Hand-over after the visit to the integrator, who wants an arc-welding robot with a workpiece positioner. He will take about 60 a year. Each goes to a different end customer, and he adds the power source, control cabinet, screens and fixtures himself.

**Workpieces**
- Up to 500 kg (5,000 N) with fixture. The centre of mass is up to 300 mm above the table and 150 mm off its axis.
- Up to 1,300 mm across and 600 mm high, turned and tilted to any position. A half turn on either axis takes 4 s at most.
- Heavy fixtures come with eight M16 bolts on a 700 mm circle.

**Robot**
- 15 kg at the tool flange, torch included, with its centre of mass up to 150 mm in front of the flange and 80 mm off its axis. Flange to ISO 9409-1-50-4-M6.
- The wrist must get 1.9 m out from the middle of the robot's footing.
- Box-shaped parts are welded on both flanks in one clamping, so the arm must work from stances at least 0.5 m apart.
- The wire tip returns to a seam within 0.2 mm.
- Some customers will add a seam sensor beside the torch.

**Welding**
- 350 A at 60 % duty, with spatter and grinding dust all day. Welding current must not damage bearings or gears.
- Runs are long and unattended, so the nozzle must be cleaned and the wire tip checked without a person.

**Site**
- Bare factory concrete, not quite level. He won't grout or pack. What we align here must stay aligned there.
- The part that stands on the floor fits 2.3 x 2.8 m. Table, arm and accessories may overhang it.
- 2.5 t at most, for his crane.
- Three-phase 400 V.

# The design

**What the workpiece asks of the two axes**

I start with the positioner, because the 500 kg sets most sizes. The workpiece must turn and tilt to any position, so I need two axes. A trunnion between two stands is stiff, but it is too wide. My column and its frame end 1,515 mm from the table's axis. The far upright would end 870 mm out on the other side, which makes 2,385 mm before the second stand has any thickness. The limit is 2,300. An L-shaped cradle on one column fits, and leaves three sides open to the torch.

The table's face lies 30 mm below the tilt axis. The load's centre is then 270 mm above the axis and 150 mm beside it: 5,000 N x 0.309 m = 1,544 N m. With the face on the axis it would be 1,677 N m, more than the 1,660 N m that I rate the drive for. The cradle's own weight hangs below the axis and works against a high load, but I don't count on that. Twelve 20 mm plates on top of the upright take about 430 N m off that pull, which matters with an empty table (12 x 6.3 kg x 9.81 x 0.575 m).

The axis is 1,000 mm above the floor. The largest workpiece sweeps a radius of √(650² + 570²) = 865 mm, and the deck is 920 mm below the axis. The upright's hatch screws stand 750 mm from the table's axis, against the workpiece's 650.

Both axes use one drive module: a 2.5 kW braked servo, a cycloidal reducer, and an 18-tooth pinion on a slewing ring with 75 teeth of module 4. Tilt has 81:1 in the reducer and 338:1 in all. The reducer's 412 N m gives 412 x 75/18 = 1,717 N m at the ring. The table needs 5,000 N x 0.15 m = 750 N m when its axis lies level, and is rated at 1,090. A set screw swings the pinion's plate about a dowel until the teeth have 0.03 mm of play at the ring's high spot. At the table's rim that is 0.03 x 500/150 = 0.1 mm.

**Ten kilonewton-metres into a sheet-steel column**

The load hangs up to 1.17 m from the tilt drive's plate, which makes 5.9 kN m. I estimate that the cradle's weight brings this to 10.3 kN m. A thin front plate would flex under it. The drive plate is therefore screwed to two blocks beside the slewing ring, which are welded to the front, the side walls and a rib. Two posts take its lower screws.

Column, upright, beam, table and frame are welded from S235, mostly laser-cut plate, bent or rolled where needed, and sawn channel. At 60 a year I see no case for patterns of that size. Welding warps plate, so the precise seats get 2 mm of stock and are milled afterwards.

**Letting the robot change its stance**

A six-axis arm with these links reaches 330 + 640 + 849 = 1,819 mm from its waist. That misses 1.9 m. A longer arm would cure the reach, but its waist would still stand in one place. A linear track gives the second stance, with about a metre of rail open to spatter. I put the waist on a swinging arm, the excenter, 330 mm long. It moves the waist 660 mm from side to side and brings the reach to 2,149 mm. Its drive is sealed and is the same as the waist's.

Excenter, waist and shoulder share one joint: an 8 N m servo, gears of 20 and 68 teeth, and a hollow 43:1 cycloidal reducer whose own bearings carry the next link. At 146:1 and about 85 % efficiency that is 990 N m, under the reducer's 1,176. The shoulder has the worst load. With estimated masses of 30 kg for the upper arm, 42 for the elbow, 19 for forearm and wrist and 15 at the flange, the stretched arm needs about 820 N m. The elbow has a smaller set, 122:1 and 490 N m, and needs about 250.

The robot's base, excenter and carousel are sand-cast ductile iron. Upper arm, elbow housing and forearm are sand-cast A356, to keep weight off the shoulder. Sand patterns suit these hollow shapes at this volume. Four covers are printed in PA12, which needs no tooling.

**A slim wrist**

Three 1.5 kg motors at the wrist would load the elbow with another 36 N m and stand in the way at the seam. I put them behind the elbow and drive through belts, two concentric tubes and a shaft. Each axis ends in a 50:1 strain wave gear without play, so any play before it reaches the torch divided by 50.

| Axis | Needed, N m | Rated, N m | Gear's rating, N m |
|---|---|---|---|
| Roll | 39, and a few for the hand itself | 60 | 99 |
| Bend | 39, and a few for the hand itself | 45 | 51 |
| Twist | 12 | 18 | 21 |

The 39 is 147 N x 0.262 m. The wrist housing is milled 7075, as its bearing seats must be true to each other.

**Current, cables and hoses**

The table sits on a phenolic disc, with insulating bushes round its screws and rubber caps over their heads. The disc is 320 mm wide and stands 20 mm out from the hub, as metal dust would soon bridge 3 mm. The skirt round the table's gears is a glass-epoxy tube, screwed to a steel ring under the faceplate. A steel skirt would be live, and would end 4 mm above the drive plate. The current leaves through a brass slip ring and a twin brush rated 400 A, so none crosses a bearing or a gear as long as no dust bridges the insulation. The welding lead and wire conduit stay outside the arm and end at a feeder on the elbow. Motor cables and gas run through the hollow joints. Each of them has its own clamped stretch of line. In the arm the elbow is worst: 145° over 1.04 m is 140° a metre, and the cable is rated for 180. The cradle's lines twist more, 180° over 1.1 m or 164° a metre. The model gives them no torsion rating yet, so motor cable and welding lead must still be chosen for it.

All nine motors have brakes. A small board in the robot's base carries a release button for each of the robot's seven, to free the arm after a stop.

**Standing on his floor**

Robot and positioner share one welded frame, with 12 mm dowels under both feet. If they come off for transport, they go back to the same place. Corner screws level the frame. Eight hollow M30 jacks then go down to the concrete, and M16 anchors pass through them, so no packing is needed. Separate stands would have to be aligned again on site.

For the crane, four lugs are welded onto the side channels, right over their webs, 1,680 mm apart lengthwise and 1,955 mm across. Slings that meet at one hook would lean into the table and the robot, so four upright legs, 2.6 m long, hang from a spreader. The table is empty and level, and the arm is turned over the free half of the frame. The nearest leg then passes the table's edge at 120 mm. I estimate that the centre of mass lies 260 mm behind the front pair and about midway across, which the first lift must show. The hook must hang over that point. Over the middle of the lugs it would be 840 - 260 = 580 mm too far back, and the positioner's end would drop. If two lugs carry all, each has 11 kN: 11,000 / (2 x 120 x 5) = 9 MPa in its welds and 11,000 / (2 x 20 x 15) = 18 MPa above its hole. I estimate less than 100 MPa in the frame, of the steel's 235.

**Assembly and service**

The weldments are finished and painted first. Both positioner drives are built and meshed on the bench. The column is bolted down, its drive lowered in, and the cradle hung on it. The tilt's mesh is then set again through the column's door, because the cradle's weight closes it. The robot's carousel, excenter and base are screwed together from below and set on the pedestal as one. Upper arm and elbow follow, and the forearm slides in as a unit. Cables follow, each clamped with its axis in mid-range. The waist motor lifts out under its own lid.

**Check against the brief**

- 500 kg: met by the drives, 1,544 of 1,660 N m in tilt and 750 of 1,090 at the table. Not shown yet for the tilt's slewing ring under the 10.3 kN m: its maker must confirm the moment rating before release. Its eight M12 screws see up to 4 x 10,300 / (8 x 0.182) = 28 kN each, so their class and preload must be laid down too. I estimate that the beam's end sinks 1.6 mm under this load, so programs must be taught with the part on. To be measured.
- Workpiece size: met, with 55 mm to the deck and 100 to the upright.
- Any position: met, as the tilt goes 180° each way and the table turns without end.
- Half turn in 4 s: met, 2.4 s at 75°/s plus ramps. The 1.6 s left for them ask for 0.82 rad/s². The drive's peak of 3,320 N m has 1,776 over the load's pull, enough for 2,170 kg m²; even all 2,700 kg of machine and part, 865 mm out, would have only 2,020. The table does 110°/s.
- Fixture bolts: met, with the two upper discs off. The fixture needs feet over 70 mm high to clear the rim.
- 15 kg and the flange standard: met. Bend has the least in hand: 39 + 1.4 of 45 N m, with the hand's nose taken as 2 kg of solid steel 70 mm out.
- Reach 1.9 m: met, 2,149 mm at shoulder height.
- Stances 0.5 m apart: met, 660 mm.
- Return within 0.2 mm: not met if the axes reach a seam from both sides, and to be tested from one. The waist's gears have 0.24 mm of play at 68 mm radius, which is 0.19 mm at the wire with the arm stretched. The excenter's have the same play and sit 330 mm further back, which adds 0.22 and makes 0.41 mm, before the reducers' own lost motion. At the edge of the largest workpiece the positioner adds 0.03 x 865/150 = 0.17 mm in tilt and 0.03 x 650/150 = 0.13 at the table, so closer gears in the robot wouldn't cure it. Each axis must end its move to a seam in the same direction every time, so that the same tooth flanks touch.
- Seam sensor: met for its mounting, with two M8 threads in the torch bracket. No cable is laid for it; that must go along the hose package.
- 350 A at 60 %: met in current by the torch and the column's socket (350 A each) and by feeder and brush (400 A each). The torch's duty at 350 A is still to be confirmed with its supplier.
- No current through bearings or gears: met. Metal dust that fills the 4 mm gap between the table's gear skirt and the drive plate still has 68 - 12 = 56 mm of glass-epoxy to cover before it reaches live steel, and at the disc's outer edge 20 mm of phenolic. In the disc's bore, where the brushes shed copper dust, it is 6 + 9 = 15 mm. With the upper discs off, the caps keep it from the 7 mm between the screws' washers and the faceplate. Dust falls here all day, so the resistance from table to cradle must be measured at each service.
- Spatter and dust: to be tested. The tilt's gears sit inside the column and the table's behind that skirt, but neither is sealed. How long the skirt's glass-epoxy stands spatter is part of that test; the faceplate reaches 240 mm beyond it and takes most. So is how long the screws' rubber caps stand it with the upper discs off.
- Cleaning: open. A station on the pedestal does it, but needs compressed air, which the brief doesn't list; I must ask the integrator whether each site has it.
- Checking the wire tip: not met yet. A pin beside the station gives the tip a fixed point, but nothing senses the wire there. The power source must do that, and needs a sensing lead to the pin, as the frame is insulated from the welding circuit. The pin must then be insulated from the frame, or the lead would join the two. How, and to which contact the lead goes, has to be worked out for the power source that the integrator chooses.
- Uneven floor: met for dips of up to about 7 mm. The pedestal's lock nuts are 15 mm high and have 22 mm of thread above the foot, less the dip, so a worse floor needs longer jacks.
- Alignment kept: to be tested. The dowels bring both feet back to their places, but the frame can twist as it is levelled.
- Floor area: met, 2,030 x 2,500 mm. Table and cleaner overhang.
- Mass: met, about 2,200 kg, which leaves 300 kg for the spreader. Each of the four lugs takes a 2 t shackle, so any two can carry the whole machine.
- 400 V: met, as all nine servos are 400 V types.

Two more points are open. The hose package is 1,250 mm long to keep its bow small, and some combined wrist positions would need up to 1,420. Either it gets that length and its larger bow is checked for room, or the controller must bar those positions, if the integrator can do without them. The harness's life is still to be tested.

The model that follows has neither the sensing lead nor the pin's insulation. I can't release it until both are settled with the integrator.

design.py (build123d, millimetres) builds the pieces and their assembly, and ends with product, the parts list, where each made piece names the folder of its shop programs. Its other words: bodies: what moves as one, the first standing still; joins: how the copies of a body hold; joints: a tree, each at 0 in the pose drawn; couples: gears, screws, belts and cables; cables: drawn only; order: each copy with the way it comes from, and how far; show: about six seconds of the product at work; carries: the load of its use; yearly: how many are made in a year; spec: the ratings, loads, sizes and flows of such a product; drives: what moves each axis; tools: tool points with their payload. Part 1 of 6:

FILE: design.py
"""Arc-welding cell: a seven-axis robot (excenter and six axes) on a pedestal, and a two-axis L-positioner, on one base frame."""

import math
from bisect import bisect
from collections import defaultdict
from contextlib import contextmanager
from dataclasses import dataclass, replace
from functools import cache
from itertools import accumulate

from build123d import *


# ------------------------------------------------------------------ Kinds of size

HERE, FLIP = Location(), Rot(180, 0, 0)
ON_X, OFF_X = Plane.YZ.location, Plane.YZ.location * Rot(0, 180, 0)  # z along +X or -X, y up
ON_Y, OFF_Y = Rot(-90, 0, 0), Rot(90, 0, 0)  # z along +Y or -Y, x along X
CENTRE, CUT = ((0, 0),), Mode.SUBTRACT
PITCH = {3: 0.5, 4: 0.7, 5: 0.8, 6: 1, 8: 1.25, 10: 1.5, 12: 1.75, 14: 2, 16: 2, 30: 2}  # coarse, but for M30
CLEARANCE = {3: 3.4, 4: 4.5, 5: 5.5, 6: 6.6, 8: 9, 10: 11, 12: 13.5, 14: 15.5, 16: 17.5}
SCREW_NAMES = {"ISO4762": "Cap screw", "ISO7380": "Button screw", "ISO4017": "Hex bolt"}


def polar(r, angle):
    return r * math.cos(math.radians(angle)), r * math.sin(math.radians(angle))


def circle_of(count, d, start=None):
    return [polar(d / 2, (180 / count if start is None else start) + 360 * k / count) for k in range(count)]


def grid(xs, ys):
    return [(x, y) for x in xs for y in ys]


def both(*sizes):
    return [side * size for size in sizes for side in (-1, 1)]


def from_below(points):
    """The same points in the frame FLIP."""
    return [(x, -y) for x, y in points]


def spun(angle):
    return Rot(0, 0, angle)


def up(z):
    return Pos(0, 0, z)


@dataclass
class Drilled:
    """Holes from z = 0 of at downward. kind: "drill", "flat" (counterbore), "tap" or "ream"."""
    name: str
    at: Location
    points: list
    d: float
    depth: float
    kind: str = "drill"
    through: bool = True


@dataclass
class Bored:
    """A round recess from z = 0 of at downward. rough: what is open before it is cut. A fit has a lead-in, a long one if an O-ring enters. cast: only its stock is left to cut."""
    name: str
    at: Location
    d: float
    depth: float
    rough: float = 0
    fit: bool = False
    cast: bool = False
    o_ring: bool = False

    @property
    def lead_in(self):
        """Its length, and its angle to the axis."""
        return O_RING_LEAD_IN if self.o_ring else (LEAD_IN, 45)


@dataclass
class Pocket:
    """A recess or window w x h with corners r, from z = 0 of at downward."""
    name: str
    at: Location
    w: float
    h: float
    r: float
    depth: float


@dataclass
class Faced:
    """An open flat w x h at z = 0 of at, from which stock is taken."""
    name: str
    at: Location
    w: float
    h: float
    stock: float


@dataclass
class Bolts:
    """A screw pattern. It is placed on the tapped face, z toward the heads, which bear grip above it."""
    name: str
    points: list
    d: int
    length: int
    grip: float
    standard: str = "ISO4762"
    washer: tuple = (0, 0)  # diameter, thickness

    def clear(self, at, sunk=0):
        seats = [Drilled(self.name, at * up(self.grip + sunk), self.points, max(math.ceil(1.5 * self.d + 2), self.washer[0] + 1), sunk, "flat", False)] if sunk else []
        return [*seats, Drilled(self.name, at * up(self.grip), self.points, CLEARANCE[self.d], self.grip)]

    def tapped(self, at, through=0):
        return [Drilled(self.name, at, self.points, self.d, through or math.ceil(self.length - self.grip - self.washer[1] + 1.5 * PITCH[self.d]), "tap", bool(through))]


def dowel_holes(at, points, through=0):
    """Reamed from the face at, for half of each dowel."""
    return Drilled("dowels", at, points, DOWEL[0], through or DOWEL[1] / 2 + 0.5, "ream", bool(through))


def dowel_slot(hole, toward, length):
    """The last of these dowel holes as a slot of its width. It points toward the pilot or dowel that locates the piece, and only keeps it from turning."""
    x, y = hole.points[-1]
    return Pocket("dowel slot", hole.at * Pos(x, y) * spun(math.degrees(math.atan2(y - toward[1], x - toward[0]))), length, hole.d, hole.d / 2, hole.depth)


def dowel_hole_and_slot(holes, length):
    """For two dowels that stand in another piece, whose pitch then need not agree with this one's."""
    return [replace(holes, points=holes.points[:1]), dowel_slot(holes, holes.points[0], length)]


def zero_hole(at):
    """An axis is at its zero where the two-pin gauge enters such a hole in both its links. at: on the link's skin"""
    return Drilled("zero hole", at * up(2), CENTRE, ZERO_HOLE[0], ZERO_HOLE[1] + 2, "ream", False)


@dataclass
class Gear:
    """A spur gear: teeth from z = 0 to width, then hubs (diameter, to z). tight: its bore's interference, or its play if negative."""
    module: float
    teeth: int
    width: float
    bore: float = 0
    key: float = 0
    hubs: tuple = ()
    tight: float = 0
    set_screw: tuple = ()  # thread, length, z

    @property
    def tip(self):
        return self.module * (self.teeth + 2)

    @property
    def length(self):
        return self.hubs[-1][1] if self.hubs else self.width


@dataclass
class Servo:
    """A braked servo motor: flange face at z = 0, shaft up. stator, brake, encoder: where each ends below the face."""
    bought: str
    square: float
    pilot: float
    shaft: tuple  # diameter, length, key
    stator: float
    brake: float
    encoder: float
    flange: float
    bolts: Bolts
    grams: tuple  # stator, rotor, brake, encoder


@dataclass
class Reducer:
    """A hollow cycloidal reducer: seat at z = 0, output up."""
    bought: str
    ratio: int
    flange: float
    pilot: float
    hub: float
    case: Bolts
    output: Bolts
    grams: tuple  # case, output, input

    @property
    def dowel(self):
        return [(0, math.hypot(*self.output.points[0]))]

    @property
    def drain(self):
        return [(0, -math.hypot(*self.output.points[0]))]


@dataclass
class Wave:
    """A cup-type strain wave gear set: the flexspline's boss on z = 0, its open end up."""
    bought: str
    ring: tuple  # the circular spline: diameter, from z, to z
    cup: float
    boss: tuple  # diameter, bore, thickness
    shaft: tuple  # the wave generator's bore, and the depth of its flat
    case: Bolts
    output: Bolts
    grams: tuple  # circular spline, flexspline, wave generator


@dataclass
class Pulley:
    """A toothed belt pulley: teeth from z = 0 to width, then a hub (diameter, to z). drive: how far its key's back or its flat stands from the axis. flanges: at its "face", its "hub" or both."""
    teeth: int
    width: float
    bore: float
    hub: tuple
    drive: float
    flanges: tuple = ()

    @property
    def radius(self):
        return self.teeth * BELT_PITCH / (2 * math.pi) - BELT_CORD

    def centres(self, mate, length):
        """How far from its mate it holds a belt of this length taut."""
        runs = length - BELT_PITCH * (self.teeth + mate.teeth) / 2
        return (runs + math.sqrt(runs ** 2 - 8 * (self.radius - mate.radius) ** 2)) / 4


# ------------------------------------------------------------------ Axes and pose

ROBOT_AT, FLOOR_FRAME, PEDESTAL_TOP = (-45, 1800), 80, 770
BASE_RISE, EXCENTER, EXCENTER_RISE = 264, 330, 206
SHOULDER_OUT, SHOULDER_UP, UPPER_ARM, ELBOW_OFFSET, FOREARM, FLANGE_OUT, TORCH_TIP = 330, 350, 640, 255, 810, 100, 488
BASE_TURN, EXCENTER_TURN, WAIST_TURN, ARM_RISE, FOREARM_FALL, BEND_TURN, TWIST_TURN, TABLE_TURN = 35, -95, -12, 43, 59, 31, 55, 17
TILT_HEIGHT = 1000
DRAFT, STOCK, LEAD_IN, BACKLASH = 1.5, 4, 0.5, 0.06  # backlash in modules
DOWEL, ZERO_HOLE = (12, 24), (4, 5)
DOWEL_SLOT, OUTPUT_SLOT, SMALL_SLOT = 20, 16, 8  # the lengths of the slots for a second dowel, for the one in a reducer's output, and for a second 6 mm one
THICK_WASHERS = {5: (11, 2), 6: (15, 3), 10: (22, 5), 12: (26, 5)}  # they spread the screws' preload on aluminium, and bridge slots
SKIM = 2  # milled off a weldment's seats after welding, and off a casting's datum and screw seats
EDGE_BREAK = 0.5  # the chamfer on the plates' cut edges that a hand meets; they are drawn square
BOND, TIGHT, SLIDING = 0.04, 0.015, 0.02  # the play of a seat that retaining compound fills; the interference of a bearing ring; the play of one that can slide
PILOT_PLAY, HUB_PLAY = 0.08, 0.12  # of turned spigots in milled seats

# ------------------------------------------------------------------ Drives of the four hollow joints

MAIN_SERVO = Servo("AC servo motor 400 V 2.5 kW, 8 N m at 3000 rpm, 4500 rpm at most, flange 130, with shaft seal, thermal protector, 24 V brake and absolute encoder", 130, 110, (19, 42, 6), 135, 172, 205, 12,
                   Bolts("motor screws", circle_of(4, 145), 8, 25, 12), (5900, 2300, 1300, 400))
ELBOW_SERVO = Servo("AC servo motor 400 V 1.5 kW, 4.8 N m at 3000 rpm, 4500 rpm at most, flange 100, with shaft seal, thermal protector, 24 V brake and absolute encoder", 100, 95, (19, 42, 6), 112, 142, 170, 12,
                    Bolts("motor screws", circle_of(4, 115), 8, 25, 12), (3200, 1300, 700, 300))
WRIST_SERVO = Servo("AC servo motor 400 V 0.4 kW, 1.27 N m at 3000 rpm, 6000 rpm at most, flange 60, with thermal protector, 24 V brake and absolute encoder", 60, 50, (11, 30, 4), 64, 86, 106, 7,
                    Bolts("motor screws", circle_of(4, 70), 5, 16, 7), (800, 300, 300, 100))
MAIN_REDUCER = Reducer("hollow cycloidal reducer size 120C, 43:1, 1176 N m, with angular-contact main bearings and lip seal", 43, 250, 200, 170,
                       Bolts("reducer screws", circle_of(12, 228), 10, 35, 18), Bolts("output screws", circle_of(8, 140), 12, 45, 22, washer=THICK_WASHERS[12]), (7000, 7600, 900))
ELBOW_REDUCER = Reducer("hollow cycloidal reducer size 50C, 36:1, 490 N m, with angular-contact main bearings and lip seal", 36, 220, 176, 150,
                        Bolts("reducer screws", circle_of(8, 200), 8, 35, 18), Bolts("output screws", circle_of(8, 124), 10, 45, 22, washer=THICK_WASHERS[10]), (4800, 5300, 800))
REDUCER_FLANGE, REDUCER_PILOT, REDUCER_BODY, OUTPUT_FACE, OUTPUT_SPIGOT = 18, 20, 42, 48, (100, 5)
WHEEL_FACE, GEAR_ROOM, MOTOR_FACE, PINION_ROOM = 24, (146, 44), 66, 48  # below the seat
CABLE_TUBE, TUBE_SEAL, CABLE_HOLE = (52, 3, 108), (52, 65, 8), 54  # tube: diameter, wall, length
TUBE_NOSE, OUTPUT_HOLE = (48, 5), 60  # the cone that opens the seal's lip, as DIN 3760 asks: its small end, its length
CABLE_BUSH, BUSH_LIP = (1.2, 56), (51, 5)  # a nylon bush lines the tube from each end: wall, length; its rounded lip
O_RING_CORD, O_RING_GROOVE, O_RING_AT = 3, (2.4, 4), 10
O_RING_LEAD_IN = (3, 30)
MOTOR_PILOT, MOTOR_RECESS, MOTOR_CORD = 3, 5, 2.5  # an O-ring lies between the motor's pilot and the floor of its recess
FILL_PLUGS, FILL_PLUG = grid((-9,), both(49)), (8, 10)  # one fills the gear room and one vents it; the grease passes the reducer to a third plug in its output
POWER_LEAD, MAIN_LEAD, WRIST_LEAD, CONDUIT = 15, 13, 9.5, 10  # the welding leads, the motors' cables, the welding wire's conduit
HARNESS, HARNESS_LOW, HARNESS_HIGH, HARNESS_STUD = 42, 36, 58, (6, 7)  # the clamps: bore, the two heights of their middle, thread
ARM_HARNESS, HARNESS_GUIDE = 30, 45  # beyond the shoulder's motor: the bore of the clamps, and of the ring in which the harness turns and slides freely
CENTRE_WHEEL = Gear(2, 68, 18, 65, 8, tight=-BOND)  # it slides over its key to the shoulder and is bonded, so that no press loads the reducer's bearings
MOTOR_PINION = Gear(2, 20, 20, 19, 6, ((34, 36),), set_screw=(5, 5, 29))
MOTOR_OFFSET = CENTRE_WHEEL.module * (CENTRE_WHEEL.teeth + MOTOR_PINION.teeth) / 2

# ------------------------------------------------------------------ Robot base, excenter, carousel

BASE_FOOT, BASE_BODY, BASE_HEIGHT, BASE_WALL = (490, 20), (350, 330), 225, 9
BASE_WEB = BASE_RISE - OUTPUT_FACE - MAIN_REDUCER.output.grip
BASE_PAD, BASE_PAD_WIDTH, BASE_WINDOW, BASE_WINDOW_UP = 195, 150, (96, 96, 12), 112
BASE_BOLTS, BASE_DOWELS = Bolts("foot bolts", circle_of(6, 430), 16, 35, 18), circle_of(2, 430, 0)
PANEL, PANEL_SCREWS = (126, 126, 6), Bolts("panel screws", grid(both(55), both(55)), 5, 12, 6, "ISO7380")
SOCKET, SOCKET_HOLE, SOCKET_SCREWS = (90, 124, 32), (74, 84), Bolts("socket screws", grid(both(32.5), both(55)), 5, 10, 5)  # bulkhead housing, size 32 B
BOARD, BOARD_POSTS, STANDOFF = (86, 86, 1.6), grid(both(38), both(38)), 10
BUTTON, BUTTONS = 9, grid(range(-36, 37, 12), (-18,))  # one to release each brake

LOBE, EXCENTER_SKIRT, EXCENTER_PARTING = 173, 36, 70  # lobe radius
FRONT_LOBE = (50, EXCENTER_RISE - OUTPUT_FACE)  # underside, top
EXCENTER_TAIL, EXCENTER_CHEEK, EXCENTER_WALL, EXCENTER_MOUTH = (178, 100, 45), (110, 146), 12, 190
EXCENTER_GROOVE, TOOLING_HOLE = (254, 320, 50), 7  # groove: inside, outside, roof; the holes hold a casting on the machine
BELLY_COVER, BELLY_SCREWS = (224, 2), Bolts("cover screws", circle_of(4, 208), 5, 10, 2, "ISO7380")
HOOD_WALL, SHELL = 5, 3  # walls of the cast hoods and of the printed covers
HUMP = [(0, -174, 150, 92, 40), (40, -173, 147, 90.8, 40), (80, -171.5, 130, 89, 40), (150, -167, 54, 84, 40), (190, -163, 28, 78, 40), (224, -158, 15, 72, 40)]  # z, x0, x1, half width, corner
HUMP_SCREWS = Bolts("hood screws", grid((-85, 20), both(100)), 5, 12, 4)

TURNTABLE, BAND_PLAY, BAND = 344, 0.2, (2, 58, 12)  # band: thickness, height, lap on the turntable
BAND_SCREWS, BAND_ANGLES = Bolts("band screws", CENTRE, 4, 10, 2, "ISO7380"), (100, 220, 340)
CAROUSEL_BOLTS = Bolts("carousel screws", grid(both(112), both(88)) + grid((-142,), both(40)), 12, 70, 46, washer=THICK_WASHERS[12])
CAROUSEL_DOWELS = grid((-80,), both(88))
DRUM, CAROUSEL_SIDES, CAROUSEL_EDGES, CAROUSEL_WALL, CAROUSEL_FLOOR = 176, (-88, 107), (42, 14), 7, 28
CAROUSEL_PROFILE = [(-118, -10, 50), (-10, -10, 50), (SHOULDER_OUT, SHOULDER_UP, DRUM), (-150, 165, 50)]  # x, z, radius
CAROUSEL_WINDOW = [(-180, 160), (4, 180), (8, 280)]
CAROUSEL_MOUTH, SHOULDER_MOUTH = (48, 222, 146, 30), (SHOULDER_OUT - 66, 204, 160, 25)  # middle x, length, width, corner
WAIST_MOUTH, WAIST_LID, WAIST_LID_AT = (136, 136, 20), (210, -78, 88, 4), 327  # the waist motor lifts out through the carousel's back; lid: length, y from, y to, thickness
WAIST_LID_SCREWS = Bolts("lid screws", grid(both(96), both(40)), 5, 10, 3, "ISO7380")
SHOULDER_CAP = [(0, 156, 372, 86, 30), (45, 160, 352, 81, 30), (80, 166, 329, 73, 32), (110, 180, 300, 60, 36)]
SHOULDER_CAP_SCREWS = Bolts("cap screws", [(270, 94), (335, 94), (200, -94), (335, -94)], 5, 12, 6)

# ------------------------------------------------------------------ Upper arm: x along it, z along the joints' axes

SHOULDER_SEAT, ELBOW_SEAT, ARM_PARTING, ARM_WALL = 82, 60, 122, 8
ARM_ROWS = [(x, -half, half, 111, top, (n, 5), ARM_PARTING) for x, half, top, n in
            [(-128, 128, 250, 4.5), (15, 130, 254, 4.5), (150, 120, 256, 4), (300, 103, 252, 3.6), (450, 95, 234, 3.3), (625, 104, 212, 2.8), (750, 110, 206, 2.5)]]
ARM_ENDS = dict(start=(128, "z"), end=(110, "dome"))
ARM_BOSS, ARM_RECESS, ARM_MOUTH, DOME_STEP, FACET_STEP = 230, 214, 172, 550, 126
ARM_FACET, DOME_SEAT = up(204) * Rot(0, -15, 0), Pos(UPPER_ARM, 0, 160) * Rot(0, 15, 0)
ARM_PAD, ARM_PAD_SIZE = Pos(372, 0, 247) * Rot(0, 7, 0), (150, 92, 10)
ARM_PLUGS, PLUG = [Pos(505, 0, 226), Pos(175, 0, 254)], (16, 22, 3, 7)  # plug: shank, head, head height, length
FACET_COVER, FACET_CROWN = [(92, -46, 32), (92, 46, 32), (20, 72, 44), (-10, 0, 112), (20, -72, 44)], 17
FACET_SCREWS = Bolts("cover screws", grid((-86, 92), both(46)), 5, 25, 14, "ISO7380")
ARM_EARTH_SCREW = Bolts("earth screw", CENTRE, 6, 12, 1.5)  # on a bare spot
DOME_SCREWS = Bolts("dome screws", [(-74, -56), (-74, 56), (30, -85), (30, 85)], 5, 12, 4)

# ------------------------------------------------------------------ Elbow housing: x along the forearm, z toward its axis

ELBOW_HALF, ELBOW_BACK, ELBOW_TOP, ELBOW_WALL, ELBOW_EDGE = 80, -125, 327, 7, 14
ELBOW_PROFILE = [(0, 0, 125), (22, 309, 22), (-135, 309, 22), (-135, 60, 22)]
ELBOW_RING, NOSE, NOSE_END = (242, 105), (164, 146), 228
SUMP, SUMP_WALL, GREASE_PLUGS = (48, 138, 84, 218), 13, [(16, 152), (52, 136)]  # the lobe under the nose: y, z, diameter, end
ELBOW_MOUTH, ELBOW_SIDE_MOUTH, ELBOW_HATCH = (192, 126, 250, 12), (56, 120, 184, 20), (-58, 86, 76, 12)
HATCH_COVER, HATCH_SCREWS = (112, 112, 2), Bolts("hatch screws", grid(both(48), both(48)), 5, 10, 2, "ISO7380")
ELBOW_CAP = [(0, -42, 154, 66, 24), (45, -26, 152, 64, 24), (78, 0, 148, 60, 28), (106, 30, 140, 52, 28)]
ELBOW_CAP_SCREWS = Bolts("cap screws", grid((-5, 120), both(74)), 5, 12, 6)
REAR_LEDGE, WRIST_MOTOR_SPREAD = 70, 31  # from the middle of the rear mouth: the rows of holes beside it, and the roll and bend motors
MOTOR_PLATE, MOTOR_PLATE_MIDDLE = (153, 102, 8), 273  # it carries the twist motor; this and the slides
MOTOR_PLATE_SCREWS, MOTOR_PLATE_DOWELS = Bolts("plate screws", grid(both(REAR_LEDGE), (234, 302)), 5, 20, MOTOR_PLATE[2]), grid(both(REAR_LEDGE), (286,))
MOTOR_SLIDE, SLIDE_TRAVEL = ((-30.5, 45.5), both(32), 5), 3  # roll and bend motors each tension their belt on one: x and y from the motor, thickness; the travel each way
SLIDE_SCREWS = Bolts("slide screws", grid((REAR_LEDGE - WRIST_MOTOR_SPREAD,), both(20)), 5, 20, MOTOR_SLIDE[2], washer=THICK_WASHERS[5])
SLIDE_MOTOR_SCREWS = Bolts(WRIST_SERVO.bolts.name, WRIST_SERVO.bolts.points, WRIST_SERVO.bolts.d, 12, WRIST_SERVO.flange)
HOOD, HOOD_MIDDLE, HOOD_EDGE = (160, 276, 120), 190, 14
HOOD_SCREWS = Bolts("hood screws", grid(both(REAR_LEDGE), (90, 268)), 5, 30, 20)
FEEDER, FEEDER_AT, GROMMET, GROMMET_AT = (150, 96, 150), (170, 82), (13, 19), Pos(16, -65.7, 27) * OFF_Y  # grommet: bore, hole
HOSE, HOSE_SPIGOT, FEEDER_INLET = 36, 42, Pos(45, -FEEDER[1] / 2, 30) * OFF_Y
FEEDER_SLOPE, FEEDER_PORTS = (42, 44), grid((-70, -40), (-15,))  # its lid's slope; gas, control
WIRE_LINE, FEEDER_LANES = 122, {CONDUIT: -18, POWER_LEAD: 18}  # wire and welding lead come in straight from behind, over the elbow cap: height over the feeder's back, y
STRAIN_RELIEF, RELIEF_AT = (30, 84, 26), -15  # it grips both on a pad on that cap, so that no pull or twist reaches their plugs
RELIEF_SCREWS = Bolts("strain relief screws", grid((0,), both(34)), 6, 40, STRAIN_RELIEF[2], washer=THICK_WASHERS[6])
FEEDER_PLATE_SCREWS = Bolts("feeder plate screws", [(92, 25), (88, 80), (62, 176)], 6, 12, 5, "ISO7380")
FEEDER_SCREWS = Bolts("feeder screws", grid((-25, 55), both(24)), 6, 16, 5, "ISO7380")

# ------------------------------------------------------------------ Wrist drives and forearm

# Each wrist axis ends in a strain wave gear without play. Belts, shafts and mitre gears run before it, at a fiftieth of its torque.
WAVE_RATIO = 50
ROLL_WAVE = Wave("strain wave gear set size 32 with large bore, 50:1, no backlash, 99 N m rated, 281 peak", (110, 28, 42), 82, (52, 32, 4), (35, 0.5),
                 Bolts("spline screws", circle_of(8, 100), 5, 30, 22), Bolts("flexspline screws", circle_of(8, 42), 6, 16, 4), (470, 130, 290))
BEND_WAVE = Wave("strain wave gear set size 25, 50:1, no backlash, 51 N m rated, 127 peak", (85, 24, 34), 63, (40, 20, 3), (13, 1),
                 Bolts("spline screws", circle_of(8, 75), 4, 12, 2.5, "ISO7380"), Bolts("flexspline screws", circle_of(8, 30), 5, 20, 12), (190, 60, 170))
TWIST_WAVE = Wave("strain wave gear set size 17, 50:1, no backlash, 21 N m rated, 44 peak", (60, 20, 26.5), 44, (28, 10, 2.5), (8, 1),
                  Bolts("spline screws", [(x, y) for x, y in circle_of(16, 54) if abs(y) > abs(x)], 3, 12, 6.5), Bolts("flexspline screws", circle_of(6, 19), 5, 12, 5), (60, 25, 65))
BELT_PITCH, BELT_CORD, BELT_BACK, MOTOR_BELT, WRIST_BELT = 3, 0.38, 1.3, 9, 6  # 3MGT; belts and pulleys are drawn without their teeth
FLAT, TUBE_FLAT, SET_SCREW = 1, 0.5, (4, 5)  # the depths of the driving flats
ROLL_TUBE, BEND_TUBE, TWIST_SHAFT = (35, 3), (25, 1.5), 8  # tubes: diameter, wall
MOTOR_PULLEY = Pulley(48, 12, WRIST_SERVO.shaft[0], (24, 20), 7.1, ("face", "hub"))
ROLL_PULLEY = Pulley(68, 12, ROLL_TUBE[0], (46, 22), ROLL_TUBE[0] / 2 - TUBE_FLAT)
BEND_PULLEY = Pulley(60, 12, BEND_TUBE[0], (36, 18), BEND_TUBE[0] / 2 - TUBE_FLAT)
BELT_LENGTHS, BELT_AT = {"roll": 330, "bend": 315, "wrist": 357}, {"roll": -110, "bend": -123}
IDLER, IDLER_THROW, WRIST_IDLER = (19, 13), 1.5, 8  # roller and stud diameters, the stud's eccentricity, its height
WRIST_IDLER_SCREW = Bolts("idler screw", [(IDLER_THROW, 0)], 4, 12, 4)
COUPLING, COUPLING_AT = (20, 10), -98  # diameter and length of a hub; the middle of the jaws
STEADY_BEARING, STEADIES_AT = (8, 19, 6), (-76, 295, 666)  # they keep the twist shaft from whirling in the bend tube
ROLL_BEARING, ROLL_TAIL_BEARING, ROLL_SEAL, LOCKNUT = (65, 100, 18), (60, 85, 13), (75, 100, 10), (60, 80, 11, 2)  # back to back
ROLL_SHIM = (60.1, 67, 2)  # ground so that the tight locknut preloads them with 1 kN
SPINDLE_TAIL, ROLL_TAIL_AT, ROLL_BEARING_AT = 146, 162, 208
SLEEVE, SLEEVE_PILOT, SLEEVE_FLANGE, SPLINE_LAP = 116, (118, 20), (144, 8), 4  # lap: how far sleeve and quill reach over the circular spline
SLEEVE_SCREWS = Bolts("sleeve screws", circle_of(6, 131), 5, 20, SLEEVE_FLANGE[1])
QUILL, QUILL_END, QUILL_BEARING, TUBE_BEARING = 56, 14, (35, 47, 7), (25, 37, 7)
SPINDLE_FLANGE, SPINDLE_BORE, SPINDLE_SPIGOT = (116, 244, 252), 27, (64, 4)
FOREARM_SCREWS = Bolts("forearm screws", circle_of(8, 92), 6, 20, 8)
WRIST_BACK = -140
FOREARM_END = FOREARM + WRIST_BACK
FOREARM_ROWS = [(x, -y, y, -z, z, n, 0) for x, y, z, n in
                [(248, 61, 60, 2), (400, 56, 55, 2), (550, 51, 50, 2), (595, 52, 49, 2.3), (650, 61, 50, 5), (674, 62, 50, 6)]]
FOREARM_ROOM = [(54, 200), (54, 276), (104, 288), (86, 550), (82, 625), (60, 640), (30, 644), (30, 715)]  # diameter, x

# ------------------------------------------------------------------ Wrist: origin where its three axes meet

WRIST_RADIUS, CHEEK, FORK, WEDGE, FORK_ROOT, SIDE_SHAFTS_AT = 50, 59, 33, 52, 65, -105
WRIST_SCREWS, WRIST_DOWELS = Bolts("wrist screws", grid(both(15), both(38)), 8, 45, 30), grid((-42,), both(30))
WRIST_COVER, WRIST_COVER_TAIL, BELT_ROOM, WRIST_PLUG = 11, 34, (54, 9), (10, 14, 1.5, 2.5)  # room: width, depth; the belt is tensioned through the plug's hole
WRIST_COVER_BOSS = (88, 2)  # on the bend axis
WRIST_COVER_SCREWS = Bolts("cover screws", grid((-32,), both(39)) + grid((-84,), both(32.5)), 4, 12, 5)
CHEEK_SCREWS = Bolts("cheek screws", grid((-128,), both(22)) + grid((-82,), both(18)), 6, 30, 19)
CHEEK_DOWELS = grid((-74, -132), (0,))
BEVEL_MODULE, BEVEL_FACE, BEVEL_SEAT = 1, 0.28, 8  # face: share of the cone's length; seat: the bore of the small gears and pulleys
MITRE, BEND_MITRE, TUBE_SEAT = (20, 20), (36, FORK), 12  # teeth, and the hub's back from the apex; how deep the bend tube sits in its gear
GEAR_ROOMS, GEAR_ROOM_STEP = (40, 23), 7  # the wide room ends so far behind the side shafts, well inside their bore
SIDE_BEARING, INNER_BEARING, SMALL_BEARING, TAIL_BEARING = (10, 26, 8), (10, 22, 6), (10, 19, 5), (5, 16, 5)
KEEPER, KEEPER_SUNK, KEEPER_SCREWS = (30, 42, 14), 4, Bolts("keeper screws", grid((0,), both(17)), 3, 8, 2, "ISO7380")
PULLEY_SEAT, WRIST_IDLER_AT = CHEEK - 1, (-66, -21.5)
WRIST_PULLEY, OPEN_WRIST_PULLEY = [Pulley(48, 8, BEVEL_SEAT, (12, 9.5), BEVEL_SEAT / 2 - FLAT, (end,)) for end in ("face", "hub")]  # one flange each, on opposite sides of their belt
BEND_BEARING, TRUNNION_BEARING, FLANGE_BEARING, FLANGE_SEAL = (70, 90, 10), (50, 65, 7), (30, 47, 9), (37, 47, 4)
SHIM, BEND_SHIM, FLANGE_SHIM = 0.5, (60, 64.8), (30.1, 35)  # each is chosen to preload its pair of bearings with 300 N
RETAINER, RETAINER_SUNK, RETAINER_SCREWS = (84, 58), 9, Bolts("retainer screws", circle_of(6, 75), 4, 12, 5)
BEND_WAVE_AT, TWIST_WAVE_AT, HAND_FACE = 20, 61.5, 38
NOSE_CAP, NOSE_FLANGE, NOSE_SCREWS = (54, 90), (64, 86), Bolts("nose screws", grid(both(25.5), both(26.5)), 5, 20, 12)  # cap: diameter, end; flange: square, across corners
FLANGE_BEARINGS_AT = (64.5, 76.5)
TOOL_FLANGE, TOOL_PILOT = (63, 9), (31.5, 6)  # ISO 9409-1-50-4-M6; the dowel's hole is as deep as the pilot
TOOL_SCREWS, TOOL_DOWEL = Bolts("tool screws", circle_of(4, 50), 6, 20, 12), [(0, 25)]

# ------------------------------------------------------------------ Torch: x along the last axis, z toward the handle

MOUNT, MOUNT_END, MOUNT_SCREWS = 118, 182, Bolts("bracket screws", grid(both(16), both(38)), 6, 20, 12)
TORCH_LEAN, TORCH_CLAMP, CLAMP_GAP, BRACKET_WIDTH = 10, 30, 1, 68
HANDLE, TORCH_HANDLE = Pos(270, 0, 122) * Rot(0, TORCH_LEAN, 0), (44, -150, 30)  # the clamp's middle; diameter, from, to
CLAMP_SCREWS, SENSOR_HOLES = Bolts("clamp screws", grid((0,), both(28)), 6, 40, 29), [(200, -65), (222, -74)]
SLEEVE_RIB, TORCH_SLEEVE, TORCH_SLEEVE_TURN = 8, (180, 40), -50  # the bent sleeve: radius, angle

# ------------------------------------------------------------------ Base frame, pedestal, torch cleaner

FRAME_X, FRAME_Y, CHANNEL, DECK, DECK_SEAM = (-470, 1470), (-270, 2140), (80, 45, 8), 15, 935  # inside the channels
BEARER, BEARERS_AT = (65, 42, 6), (-150, -21, 110, 255, DECK_SEAM - 20, 1647, 1779, 1911)  # four under the column, three under the pedestal
JACK, JACK_FOOT, JACK_HEAD, JACK_NUT = (30, 17.5, 145), (60, 12), (24, 15), (30, 46, 15)  # hollow, for an M16 floor anchor: thread, bore, height
COLUMN_JACKS, PEDESTAL_JACKS, JACK_HOLE = grid(both(120), both(65)), circle_of(4, 530), 33
SEAT_PAD, COLUMN_PAD, PEDESTAL_PAD = 8, (580, 540, 20), (600, 350)  # welded on the decks, and faced and drilled with the whole frame
LIFTING_LUG, LUGS_AT = (120, 75, 15, 20), (400, 2080)  # for upright slings from a spreader: length, height, thickness, hole for a 2 t shackle
DECK_COVER, DECK_COVERS_AT, HAND_HOLE = (120, 180, 2), grid((670,), (-178, 235)), (80, 130, 20)
DECK_COVER_SCREWS, CHANNEL_NOTCH, NOTCHES_AT = Bolts("cover screws", grid((0,), both(80)), 5, 10, 2, "ISO7380"), (8, 16), both(314, 942)
REAR_COVER, REAR_COVER_AT, REAR_HAND_HOLE = (380, 210, 2), (570, 2020), (320, 110, 20)
REAR_COVER_SCREWS = Bolts("cover screws", grid(both(178), (-48, 90)), 5, 10, 2, "ISO7380")
LEVELLER, LEVELLER_NUT, LEVELLER_IN = (12, 40), (12, 18, 10.8), (25, 27)  # nut: thread, across flats, height
PEDESTAL, PEDESTAL_FOOT, PEDESTAL_HEAD = (394, 8), (600, 20), (476, 20)
PEDESTAL_BOLTS, PEDESTAL_DOWELS = Bolts("pedestal bolts", circle_of(8, 530), 14, 45, PEDESTAL_FOOT[1] + SEAT_PAD, "ISO4017"), circle_of(2, 530)
BRACKET_UP, BRACKET_TUBE, BRACKET_ARM, BRACKET_POST, POSTS_OUT = 680, (50, 3), 440, 225, (412, 640)
BRACKET_PAD, PAD_SADDLE, BRACKET_FLANGE = (110, 110, 25), (104, 7), 10
LEAD_GROMMET, LEAD_ENTRY = (10, 16), up(542) * spun(155) * ON_X * up(PEDESTAL[0] / 2)  # for the cleaner's lead
BRACKET_BOLTS = Bolts("bracket bolts", grid(both(40), both(40)), 10, 25, BRACKET_FLANGE)
GUSSET, SHELF, SHELF_OUT, GAUGE_PLATE, GAUGE_PIN = (150, 115, 6), (370, 90, 10), 735, (84, 84, 12), (30, 85)
CLEANER_OUT, CLEANER, CLEANER_SCREWS = 845, (160, 130, 320), Bolts("cleaner screws", grid(both(55), both(28)), 8, 20, 10)

# ------------------------------------------------------------------ Positioner drive, twice: z = 0 on the drive plate

RING_MODULE, RING_TEETH, POSITIONER_RATIOS = 4, 75, {"Tilt": 81, "Table": 41}
RING_PINION = Gear(RING_MODULE, 18, 42)  # cut on its own flanged stub
RING_BACKLASH, MESH_SET = 0.04, 0.4  # the teeth's thinning in modules; how far the pinion is then set in, which leaves 0.03 of play
RING_OFFSET = RING_MODULE * (RING_TEETH + RING_PINION.teeth) / 2 - MESH_SET
RING_INNER, RING_FOOT, RING_HEIGHT, RING_RECESS = (150, 220, 44), 5, 55, 2
RING_GEAR = (15, RING_HEIGHT)  # its teeth: from z, to z
RING_BOLTS, HUB_BOLTS = Bolts("ring screws", circle_of(8, 182), 12, 50, 33), Bolts("hub screws", circle_of(8, 250), 12, 120, 98)
HUB, HUB_BORE, HUB_INSIDE, HUB_SPIGOT = (280, 75), 226, 210, 3
TABLE_HUB, INSULATOR, INSULATING_BUSH = 16, (3, 198, 320), (12.5, 15.6, 16, 34, 3)  # disc: thickness, bore, diameter; bush: bore, sleeve, its hole, collar, collar height
TABLE_HUB_BOLTS = Bolts(HUB_BOLTS.name, HUB_BOLTS.points, HUB_BOLTS.d, 70, 45, washer=THICK_WASHERS[12])
SLIP_RING, SLIP_RING_SCREWS = (140, 8), Bolts("slip ring screws", circle_of(6, 122), 6, 20, 8)
DRIVE_PLATE, DRIVE_BORE, PINION_HOLE = (-160, 320, 244, 25), 100, 124
DRIVE_BOLTS, DRIVE_PAD = Bolts("drive plate screws", grid((-135, 135, 300), both(104)), 12, 45, 25), (28, 8)
ADJUSTER, ADJUSTER_BOLTS = (190, 168, 25), Bolts("adjusting screws", grid(both(72), both(68)), 12, 50, 25, washer=THICK_WASHERS[12])
ADJUSTER_PIVOT, ADJUSTER_HOLE = [(-48, -72)], 15  # the adjusting plate swings about one dowel, as far as its wide screw holes allow
MESH_BLOCK, MESH_BLOCK_AT, MESH_SCREW = (20, 56, 20), (107, 56), (10, 25)  # its set screw swings the pinion into mesh, and stays as a stop
MESH_BLOCK_SCREWS = Bolts("block screws", grid((0,), both(18)), 8, 35, MESH_BLOCK[2])
GREASE_BRUSH, GREASE_BRUSH_AT, GREASE_STEM, GREASE_NUT = 14, (165, 153), (8, 36), (8, 13, 6.8)  # at: radius, angle; stem: thread, length
GEARHEAD, GEARHEAD_PILOT, GEARHEAD_OUTPUT = (160, 62), (126, 12), (112, 13)
GEARHEAD_BOLTS, PINION_BOLTS = Bolts("reducer screws", circle_of(8, 144), 8, 35, 15), Bolts("pinion screws", circle_of(6, 96), 8, 25, 12)
BRUSH, BRUSHES_AT, BRUSH_HOLDER, BRUSH_STUD = (25, 40), both(26), (84, 48, 6), 40
BRUSH_SCREWS = Bolts("brush screws", grid((0,), both(60)), 6, 16, 7)

# ------------------------------------------------------------------ Column, upright, beam, table

COLUMN_X, COLUMN_HALF, COLUMN_TOP = (950, 1410), 205, 1258
COLUMN_FRONT, COLUMN_SIDE, COLUMN_BACK, COLUMN_LID, COLUMN_LIP, DRIVE_POST = 15, 8, 12, 4, 10, (26, 58)
COLUMN_RIB, COLUMN_LEDGE, UPRIGHT_RIBS = (52, 20), 76, both(146)  # ribs that lead the cradle's moment into the side walls; the drive plate stands on the deeper ledge
COLUMN_RIB_UP = 15 - DRIVE_PLATE[0]  # from the tilt axis
DRIVE_BLOCK, RING_ROOM = (88, 165), 314  # a block on each side of the slewing ring carries the drive plate: its seat, from and to y; the room that they leave the ring
DRIVE_BLOCK_HOLES, DRIVE_POSTS_AT = DRIVE_BOLTS.points[1:4:2], DRIVE_BOLTS.points[4:]  # the drive plate's two screws in each block, and the two below the pinion, which go into posts
FOOT, FOOT_MIDDLE, FOOT_CHAMFER, FOOT_WINDOW = (612, 590, 20), 1176, 28, (340, 300, 40)
FOOT_BOLTS = Bolts("foot bolts", grid(both(268), both(72, 195, 240)) + grid((-201, -104, 201), both(242)), 14, 45, FOOT[2] + SEAT_PAD, "ISO4017")
FOOT_DOWELS = [(0, -232), (0, 232)]
COLUMN_CAP, COLUMN_CAP_AT, COLUMN_PLUG, COLUMN_PLUG_AT = (166, 180), (1187, 230), 16, (1097, 1222)
LID_SCREWS = Bolts("lid screws", grid((-222.5, 224), both(175)), 6, 16, 4, "ISO7380")
DOOR, DOOR_UP, DOOR_SCREWS = (320, 600, 3), 920, Bolts("door screws", grid(both(148), (-285, 0, 285)), 6, 12, 3, "ISO7380")
COLUMN_SOCKET_UP, INDEX_UP, INDEX_PIN, INDEX_LUG = 260, 176, (50, 56), 20
UPRIGHT_X, UPRIGHT_HALF, UPRIGHT_Z, UPRIGHT_HEEL, UPRIGHT_WALL, UPRIGHT_HEAD = (755, 870), 173, (395, 1455), 550, 10, 20
HUB_BOSS, HUB_HATCH, BOSS_SCREW, HUB_SCREWS_AT = (296, 25), (280, 310, 2), Bolts("rim screws", CENTRE, 6, 12, 0), 26
HUB_HATCH_SCREWS = Bolts("hatch screws", circle_of(4, 296), 5, 10, 2, "ISO7380")
FACE_PAD, CABLE_WAY, CABLE_WAY_UP = (320, 835, 20), 90, 560
WEIGHT, WEIGHTS, STUDS, STUD = (120, 346, 20), 12, grid(both(28), both(105)), (16, 290)
BEAM_X, BEAM_HALF, BEAM_Z, BEAM_WALL, BEAM_BEND = (-200, 715), 150, (390, 755), 12, 20
BEAM_FLANGE, BEAM_BOLTS = (320, 815, 20), Bolts("beam bolts", grid(both(45, 135), (355, 788)), 16, 40, 20, "ISO4017")
BEAM_DOWELS = grid(both(90), (788,))
BEAM_HATCH, BEAM_HATCH_AT = (186, 186, 2), (597, 548)
BEAM_HATCH_SCREWS = Bolts("hatch screws", grid(both(84), both(84)), 5, 10, 2, "ISO7380")
SOLE_HATCHES = (-20, RING_OFFSET)  # under the table's brush and motor
CLAMP_PITCH, COLUMN_CLAMPS_UP, HUB_CLAMPS_DOWN = 24, 500, 108  # in column and cradle each line has clamps of its own size
BEAM_CLAMPS_AT = {MAIN_LEAD: (560, 410), POWER_LEAD: (560, 410, 260, 110)}  # on the far wall
CRADLE_LANES = {MAIN_LEAD: -CLAMP_PITCH / 2, POWER_LEAD: CLAMP_PITCH / 2}
BORE_GROMMET, RIB_GROMMET = (46, DRIVE_BORE, 25), (42, 52, UPRIGHT_WALL)  # bore, hole, length
EARTH_SCREW, EARTH_SEAT = Bolts("earth screw", CENTRE, 6, 12, 3), Pos(-162, 420) * Rot(0, 180, 0)
BEAM_PLUG_AT, TYPE_PLATE, TYPE_PLATE_AT, LOAD_PLATE, LOAD_PLATE_AT = (-8, 463), (88, 58, 1), (-9, 512), (274, 198, 1), (1198, 1058)
FACEPLATE, TABLE_RIM, TABLE_DISC, WEAR_SHEET, TABLE_POST = (1000, 25), (976, 5, 70), (1000, 10), (968, 5), 30
TABLE_SCREWS = Bolts("table screws", circle_of(8, 920), 10, 30, 15, "ISO7380")
GEAR_SKIRT, INNER_POSTS, FIXTURE_HOLES = (520, 5, 68), circle_of(4, 380), circle_of(8, 700, 0)
SKIRT_RING, SKIRT_SCREWS = (10, 12), Bolts("skirt screws", CENTRE, 5, 12, GEAR_SKIRT[1], "ISO7380")  # the ring inside the skirt's upper end: wall, height
CENTRE_BOSS, RIM_LUG, RIM_LUG_TURN, EARTH_CLAMP_TURNS = (56, 40, 28, 14), (26, 60, 12), -113, (-139, -27)

# ------------------------------------------------------------------ Frames of the links and joints

PEDESTAL_AT = Pos(*ROBOT_AT, 0)
BASE = PEDESTAL_AT * up(PEDESTAL_TOP) * spun(BASE_TURN)
ECC = PEDESTAL_AT * up(PEDESTAL_TOP + BASE_RISE) * spun(EXCENTER_TURN)
CAROUSEL = ECC * Pos(EXCENTER, 0, EXCENTER_RISE) * spun(WAIST_TURN)
SHOULDER = CAROUSEL * Pos(SHOULDER_OUT, 0, SHOULDER_UP) * Rot(0, -ARM_RISE, 0)
ARM = SHOULDER * ON_Y
ELBOW = SHOULDER * Pos(UPPER_ARM, 0, 0) * Rot(0, ARM_RISE + FOREARM_FALL, 0)
FORE = ELBOW * up(ELBOW_OFFSET)
WRIST = FORE * Pos(FOREARM, 0, 0)
BEND = WRIST * Rot(0, BEND_TURN, 0)
TOOL = BEND * Rot(TWIST_TURN, 0, 0)
TILT_DRIVE = Pos(COLUMN_X[0] + COLUMN_FRONT + DRIVE_POST[1], 0, TILT_HEIGHT) * OFF_X * spun(-90)
TABLE_DRIVE = up(BEAM_Z[1] + DRIVE_PAD[1] + DRIVE_PLATE[3])
TABLE = TABLE_DRIVE * up(RING_HEIGHT + TABLE_HUB + INSULATOR[0] - SKIM) * spun(TABLE_TURN)

# Each hollow joint's seat in the link that houses it (the motor lies toward +x), and in the link on its output.
EXCENTER_JOINT, EXCENTER_OUTPUT = Rot(0, 180, 0), up(BASE_RISE) * FLIP
WAIST_JOINT, WAIST_OUTPUT = FLIP, Pos(EXCENTER, 0, EXCENTER_RISE) * FLIP
SHOULDER_JOINT, SHOULDER_OUTPUT = Pos(SHOULDER_OUT, SHOULDER_SEAT, SHOULDER_UP) * ON_Y * spun(180), up(SHOULDER_SEAT)
ELBOW_JOINT, ELBOW_OUTPUT = Pos(0, ELBOW_SEAT, 0) * ON_Y * spun(-90), Pos(UPPER_ARM, 0, ELBOW_SEAT)

# Faces that covers and plates lie on, in their links.
BASE_PANELS = [side * up(BASE_PAD) * Rot(-DRAFT, 0, 0) * Pos(0, BASE_WINDOW_UP) for side in (OFF_X, ON_X)]
BELLY = Pos(EXCENTER, 0, FRONT_LOBE[0]) * FLIP
BAND_SEATS = [spun(angle) * up(BAND[2] / 2) * ON_X * up(TURNTABLE / 2 - BAND[0]) for angle in BAND_ANGLES]
SHOULDER_BACK = Pos(0, CAROUSEL_SIDES[0], SHOULDER_UP) * OFF_Y
ELBOW_SIDE, ELBOW_REAR = OFF_Y * up(ELBOW_HALF), OFF_X * up(-ELBOW_BACK)
ELBOW_LID, ELBOW_NOSE = Pos(ELBOW_HATCH[0], 0, ELBOW_TOP), Pos(NOSE_END, 0, ELBOW_OFFSET) * ON_X
BACK_RUN = Vector(CAROUSEL_PROFILE[2][:2]) - Vector(CAROUSEL_PROFILE[3][:2])
BACK_SLOPE = math.degrees(math.atan2(BACK_RUN.Y, BACK_RUN.X) + math.asin((DRUM - CAROUSEL_PROFILE[3][2]) / BACK_RUN.length))
CAROUSEL_BACK = (Pos(CAROUSEL_PROFILE[3][0], 0, CAROUSEL_PROFILE[3][1]) * Rot(0, -BACK_SLOPE, 0)
                 * Pos(WAIST_LID_AT, 0, CAROUSEL_PROFILE[3][2] - WAIST_LID_SCREWS.points[-1][1] * math.tan(math.radians(DRAFT))))

SUMP_END = Pos(SUMP[3], 0) * spun(DRAFT) * ON_X
RELIEF_SEAT = spun(-90) * Pos(RELIEF_AT, FEEDER_AT[1], FEEDER_SCREWS.grip + WIRE_LINE - STRAIN_RELIEF[2] / 2)  # on the elbow cap
WRIST_MOTORS = {axis: (side * WRIST_MOTOR_SPREAD, -math.sqrt(pulley.centres(MOTOR_PULLEY, BELT_LENGTHS[axis]) ** 2 - WRIST_MOTOR_SPREAD ** 2))
                for axis, pulley, side in (("roll", ROLL_PULLEY, 1), ("bend", BEND_PULLEY, -1))} | {"twist": (0, 0)}
SLIDE_SEATS = {axis: ELBOW_REAR * Pos(-y, ELBOW_OFFSET + z) * spun(180 * (y > 0)) for axis, (y, z) in WRIST_MOTORS.items() if axis in BELT_AT}

# Where the harness is clamped in each link
EXCENTER_TIE, CAROUSEL_TIE = Pos(56, 0, MOTOR_FACE), Pos(250, CAROUSEL_SIDES[0] + CAROUSEL_WALL, 238) * ON_Y
ARM_TIE, ARM_GUIDE = [at * Pos(x, 0, OUTPUT_FACE + reducer.output.grip + 2) for at, x, reducer in ((SHOULDER_OUTPUT, 54, MAIN_REDUCER), (ELBOW_OUTPUT, -54, ELBOW_REDUCER))]
ELBOW_TIE, ARM_EARTH = Pos(-74, ELBOW_WALL - ELBOW_HALF, -32) * ON_Y * spun(-90), SHOULDER_OUTPUT * Pos(-72, 0, OUTPUT_FACE + MAIN_REDUCER.output.grip + 2) * spun(90)

COLUMN_TIES = [(d, Pos(k * CLAMP_PITCH, COLUMN_CLAMPS_UP) * FLIP * spun(90)) for k, d in enumerate((MAIN_LEAD, MAIN_LEAD, POWER_LEAD), -1)]
HUB_TIES = [(d, Pos(y, -HUB_CLAMPS_DOWN) * FLIP * spun(90)) for d, y in CRADLE_LANES.items()]
BEAM_TIES = [(d, Pos(x, BEAM_HALF - BEAM_WALL, CABLE_WAY_UP + CRADLE_LANES[d]) * OFF_Y) for d, xs in BEAM_CLAMPS_AT.items() for x in xs]


# ------------------------------------------------------------------ Sketches and features

def oblong(w, h, r=0, x=0, y=0):
    with BuildSketch() as sketch:
        with Locations((x, y)):
            RectangleRounded(w, h, r) if r else Rectangle(w, h)
    return sketch.sketch


def outline(points, r=0):
    """A polygon with its corners rounded."""
    turning = sum(a[0] * b[1] - b[0] * a[1] for a, b in zip(points, [*points[1:], points[0]]))
    with BuildSketch() as sketch:
        Polygon(*(points if turning > 0 else points[::-1]), align=None)
        if r:
            fillet(sketch.vertices(), r)
    return sketch.sketch


def belt(circles, inset=0):
    """The outline of a belt laid anticlockwise round circles (x, y, radius). One of negative radius presses on its back."""
    pairs = list(zip(circles, [*circles[1:], circles[0]]))
    normals = [math.degrees(math.atan2(b[1] - a[1], b[0] - a[0]) - math.acos((a[2] - b[2]) / math.dist(a[:2], b[:2]))) for a, b in pairs]
    on = lambda c, angle: Vector(c[:2]) + Vector(polar(c[2] - inset, angle))
    with BuildSketch() as sketch:
        with BuildLine():
            for k, (a, b) in enumerate(pairs):
                before, after = normals[k - 1], normals[k]
                ThreePointArc(on(a, before), on(a, before + (after - before) % math.copysign(360, a[2]) / 2), on(a, after))
                Line(on(a, after), on(b, after))
        make_face()
    return sketch.sketch


def half_tooth(module, teeth, r, backlash=BACKLASH):
    """Half the angle that a 20 degree involute tooth takes up at radius r."""
    pressure, pitch = math.radians(20), module * teeth / 2
    involute = lambda a: math.tan(a) - a
    thick = module * (math.pi / 2 - backlash)
    return math.degrees(thick / (2 * pitch) + involute(pressure) - involute(math.acos(min(1, pitch * math.cos(pressure) / r))))


@cache
def toothed(module, teeth, backlash=BACKLASH, shares=(0, 0.45, 1)):
    """A spur gear's outline, with a tooth on +x. shares: where the flank's arcs meet the involute, from its foot to its tip."""
    pitch, slope = module * teeth / 2, math.tan(math.radians(20))
    root, tip, run, land = pitch - 1.25 * module, pitch + module, 1.25 * module / slope, module * (math.pi / 4 - 1.25 * slope)
    foot = math.hypot(root, run)
    hollow = [(math.hypot(root, s), 180 / teeth - math.degrees(math.atan(s / root) - (s - land) / pitch)) for s in (0, 0.35 * run, 0.7 * run)]  # what the hob's corner leaves
    flank = hollow + [(r, half_tooth(module, teeth, r, backlash)) for r in [foot + share * (tip - foot) for share in shares]]
    spots = lambda k, side: [polar(r, 360 * k / teeth + side * half) for r, half in flank]
    edges = []
    for k in range(teeth):
        rise, fall = spots(k, -1), spots(k, 1)
        edges += [Edge.make_three_point_arc(*points[first:first + 3]) for points in (rise, fall) for first in (0, *range(3, len(flank) - 1, 2))]
        edges += [Edge.make_line(*ends) for ends in (rise[2:4], fall[2:4], (rise[-1], fall[-1]), (fall[0], spots(k + 1, -1)[0]))]
    return Face(Wire(edges))


def rod(d, z0, z1, at=HERE, points=CENTRE, mode=Mode.ADD):
    with Locations(*[at * Pos(x, y, (z0 + z1) / 2) for x, y in points]):
        return Cylinder(d / 2, abs(z1 - z0), mode=mode)


def block(xs, ys, zs, at=HERE, mode=Mode.ADD):
    with Locations(at * Pos(sum(xs) / 2, sum(ys) / 2, sum(zs) / 2)):
        Box(*[abs(b - a) for a, b in (xs, ys, zs)], mode=mode)


def slab(sketch, z0, z1, at=HERE, mode=Mode.ADD):
    return extrude(at * up(z0) * sketch, z1 - z0, Plane(at).z_dir, mode=mode)


def turned(profile, at=HERE, mode=Mode.ADD):
    """Revolves a profile of (diameter, z)."""
    return revolve(at * OFF_Y * outline([(d / 2, z) for d, z in profile]), Axis.Z.located(at), mode=mode)


def stepped(z, *steps, lead=LEAD_IN):
    """The profile of steps (diameter, to z) from z upward, chamfered at its ends; a bore takes a negative lead."""
    points = []
    for d, end in steps:
        points += [(d, z), (d, end)]
        z = end
    (d0, z0), (d1, z1) = points[0], points[-1]
    return [(d0 - 2 * lead, z0), (d0, z0 + abs(lead)), *points[1:-1], (d1, z1 - abs(lead)), (d1 - 2 * lead, z1)]


def closed(outside, inside=None):
    return [*outside, *(inside[::-1] if inside else [(0, outside[-1][1]), (0, outside[0][1])])]


def pillow(sketch, z0, parting, z1, edges=(0, 0), draft=DRAFT):
    """A cast body: the sketch on the parting, drafted down to z0 and up to z1, where its edges are rounded."""
    with BuildPart() as part:
        for z, r, end in zip((z0, z1), edges, (0, -1)):
            if z != parting:
                face = (up(parting) * sketch).face()
                extrude(face if z > parting else face.mirror(Plane.XY.offset(parting)), abs(z - parting), taper=draft)
                if r:
                    fillet(part.faces().sort_by(Axis.Z)[end].edges(), r)
    return part.part


def removed_by(cut):
    """What a cut takes away."""
    if isinstance(cut, Faced):
        return [slab(oblong(cut.w, cut.h), 0, cut.stock, cut.at, Mode.PRIVATE)]
    if isinstance(cut, Pocket):
        return [slab(slot(cut.w, cut.h) if 2 * cut.r == cut.h else oblong(cut.w, cut.h, cut.r), -cut.depth, 0, cut.at, Mode.PRIVATE)]
    if isinstance(cut, Bored):
        long, angle = cut.lead_in
        mouth = [(cut.d, -long), (cut.d + 2 * long * math.tan(math.radians(angle)), 0)] if cut.fit else [(cut.d, 0)]
        return [turned(closed([(cut.d, -cut.depth), *mouth]), cut.at, Mode.PRIVATE)]
    profile = [(cut.d, -cut.depth), (cut.d, 0)]
    if cut.kind == "tap" and not cut.through:
        profile = [(cut.d - PITCH[cut.d], -cut.depth - 2 * PITCH[cut.d]), (cut.d - PITCH[cut.d], -cut.depth), *profile]
    hole = turned(closed(profile), mode=Mode.PRIVATE)
    return [cut.at * Pos(x, y) * hole for x, y in cut.points]


def machine(cuts):
    """Takes a piece's faces and recesses from it, then its holes."""
    for holes in (False, True):
        if tools := [tool for cut in cuts if isinstance(cut, Drilled) == holes for tool in removed_by(cut)]:
            add(tools, mode=CUT)


def slot(length, width):
    with BuildSketch() as sketch:
        SlotOverall(length, width)
    return sketch.sketch


def disc(d, x=0, y=0):
    with BuildSketch() as sketch:
        with Locations((x, y)):
            Circle(d / 2)
    return sketch.sketch


def plate(sketch, thickness, cuts=(), windows=()):
    """A flat piece on z = 0."""
    with BuildPart() as part:
        extrude(sketch, thickness)
        for window in windows:
            extrude(window, thickness, mode=CUT)
        machine(cuts)
    return part.part


def casting(skin, core, cuts):
    with BuildPart() as part:
        add(skin)
        add(core, mode=CUT)
        machine(cuts)
    return part.part


def hood_ring(row, inset=0):
    _, x0, x1, half, corner = row
    return oblong(x1 - x0 - 2 * inset, 2 * (half - inset), corner - inset, (x0 + x1) / 2)


def hood_skin(rows, screws):
    """A cast hood, lofted through rows (z, x0, x1, half width, corner), with an ear for each screw, which has stock for its spot face."""
    with BuildPart() as part:
        loft([up(row[0]) * hood_ring(row) for row in rows])
        fillet(part.faces().sort_by(Axis.Z)[-1].edges(), 2 * HOOD_WALL)
        for x, y in screws.points:
            add(pillow(oblong(16, 28, 7, x, y - math.copysign(7, y)), 0, 0, screws.grip + SKIM, draft=3))
    return part.part


def hood_core(rows):
    with BuildPart() as part:
        loft([up(min(row[0], rows[-1][0] - HOOD_WALL)) * hood_ring(row, HOOD_WALL) for row in rows])
        fillet(part.faces().sort_by(Axis.Z)[-1].edges(), HOOD_WALL + 2)
        add(pillow(hood_ring(rows[0], HOOD_WALL), -40, 0, 0, draft=5))
    return part.part


# ------------------------------------------------------------------ Lofted bodies

def section(x, y0, y1, z0, z1, n, mid, slope, side):
    """The outline across X at x: y0 to y1 wide at height mid, z0 to z1 high. n: 2 an ellipse, 3 full, 6 nearly square; (above, below) if they differ. Both halves lean in from mid by slope, the draft."""
    y, half, edges = (y0 + y1) / 2, (y1 - y0) / 2, []
    for high, power in zip((z1 - mid, z0 - mid), n if isinstance(n, tuple) else (n, n)):
        if abs(high) < 1e-6:
            edges.append(Edge.make_line((x, y1, mid), (x, y0, mid)))
            continue
        lean = min(slope * abs(high), 0.6 * half)
        turns = [k * math.pi / 400 for k in range(401)]
        rise = [abs(math.sin(t)) ** (2 / power) if 0 < k < 400 else 0 for k, t in enumerate(turns)]
        fine = [Vector(x, y + (half - lean * r) * math.copysign(abs(math.cos(t)) ** (2 / power), math.cos(t)), mid + high * r) for t, r in zip(turns, rise)]
        run = [0, *accumulate((b - a).length for a, b in zip(fine, fine[1:]))]
        spots = [(bisect(run, s := run[-1] * k / 12) - 1, s) for k in range(1, 12)]
        points = [fine[0], *(fine[i] + (fine[i + 1] - fine[i]) * ((s - run[i]) / (run[i + 1] - run[i])) for i, s in spots), fine[-1]]
        ways = [Vector(0, -lean, way * high).normalized() * (run[-1] / 12) for way in (1, -1)]
        edges.append(Edge.make_spline(points, ways, parameters=list(range(13)), scale=False))
    return Wire([edges[side < 0], Edge.make_line((x, y0, mid), (x, y1, mid))] if side else edges)


def rounded(s, depth, how):
    """Rows that close the end s over depth: a "dome", a barrel about "y" or "z" (which narrows at its tip, for draft), or "flat" with an edge of that radius."""
    x, y0, y1, z0, z1, n, mid = s
    y, out = (y0 + y1) / 2, []
    for f in (0.12, 0.2, 0.3, 0.4, 0.5, 0.6, 0.7, 0.8, 0.87, 0.93, 0.97, 0.99, 1):
        fy, fz = {"dome": (f, f), "y": (1, f), "z": (f, 1 - (1 - f) ** 4 * 1.3), "flat": (1, 1)}[how]
        edge = abs(depth) * (1 - f) * (how == "flat")
        out.append((x + depth * (1 - math.sqrt(1 - f * f)), y + (y0 - y) * fy + edge, y + (y1 - y) * fy - edge, mid + (z0 - mid) * fz + edge, mid + (z1 - mid) * fz - edge, n, mid))
    return out
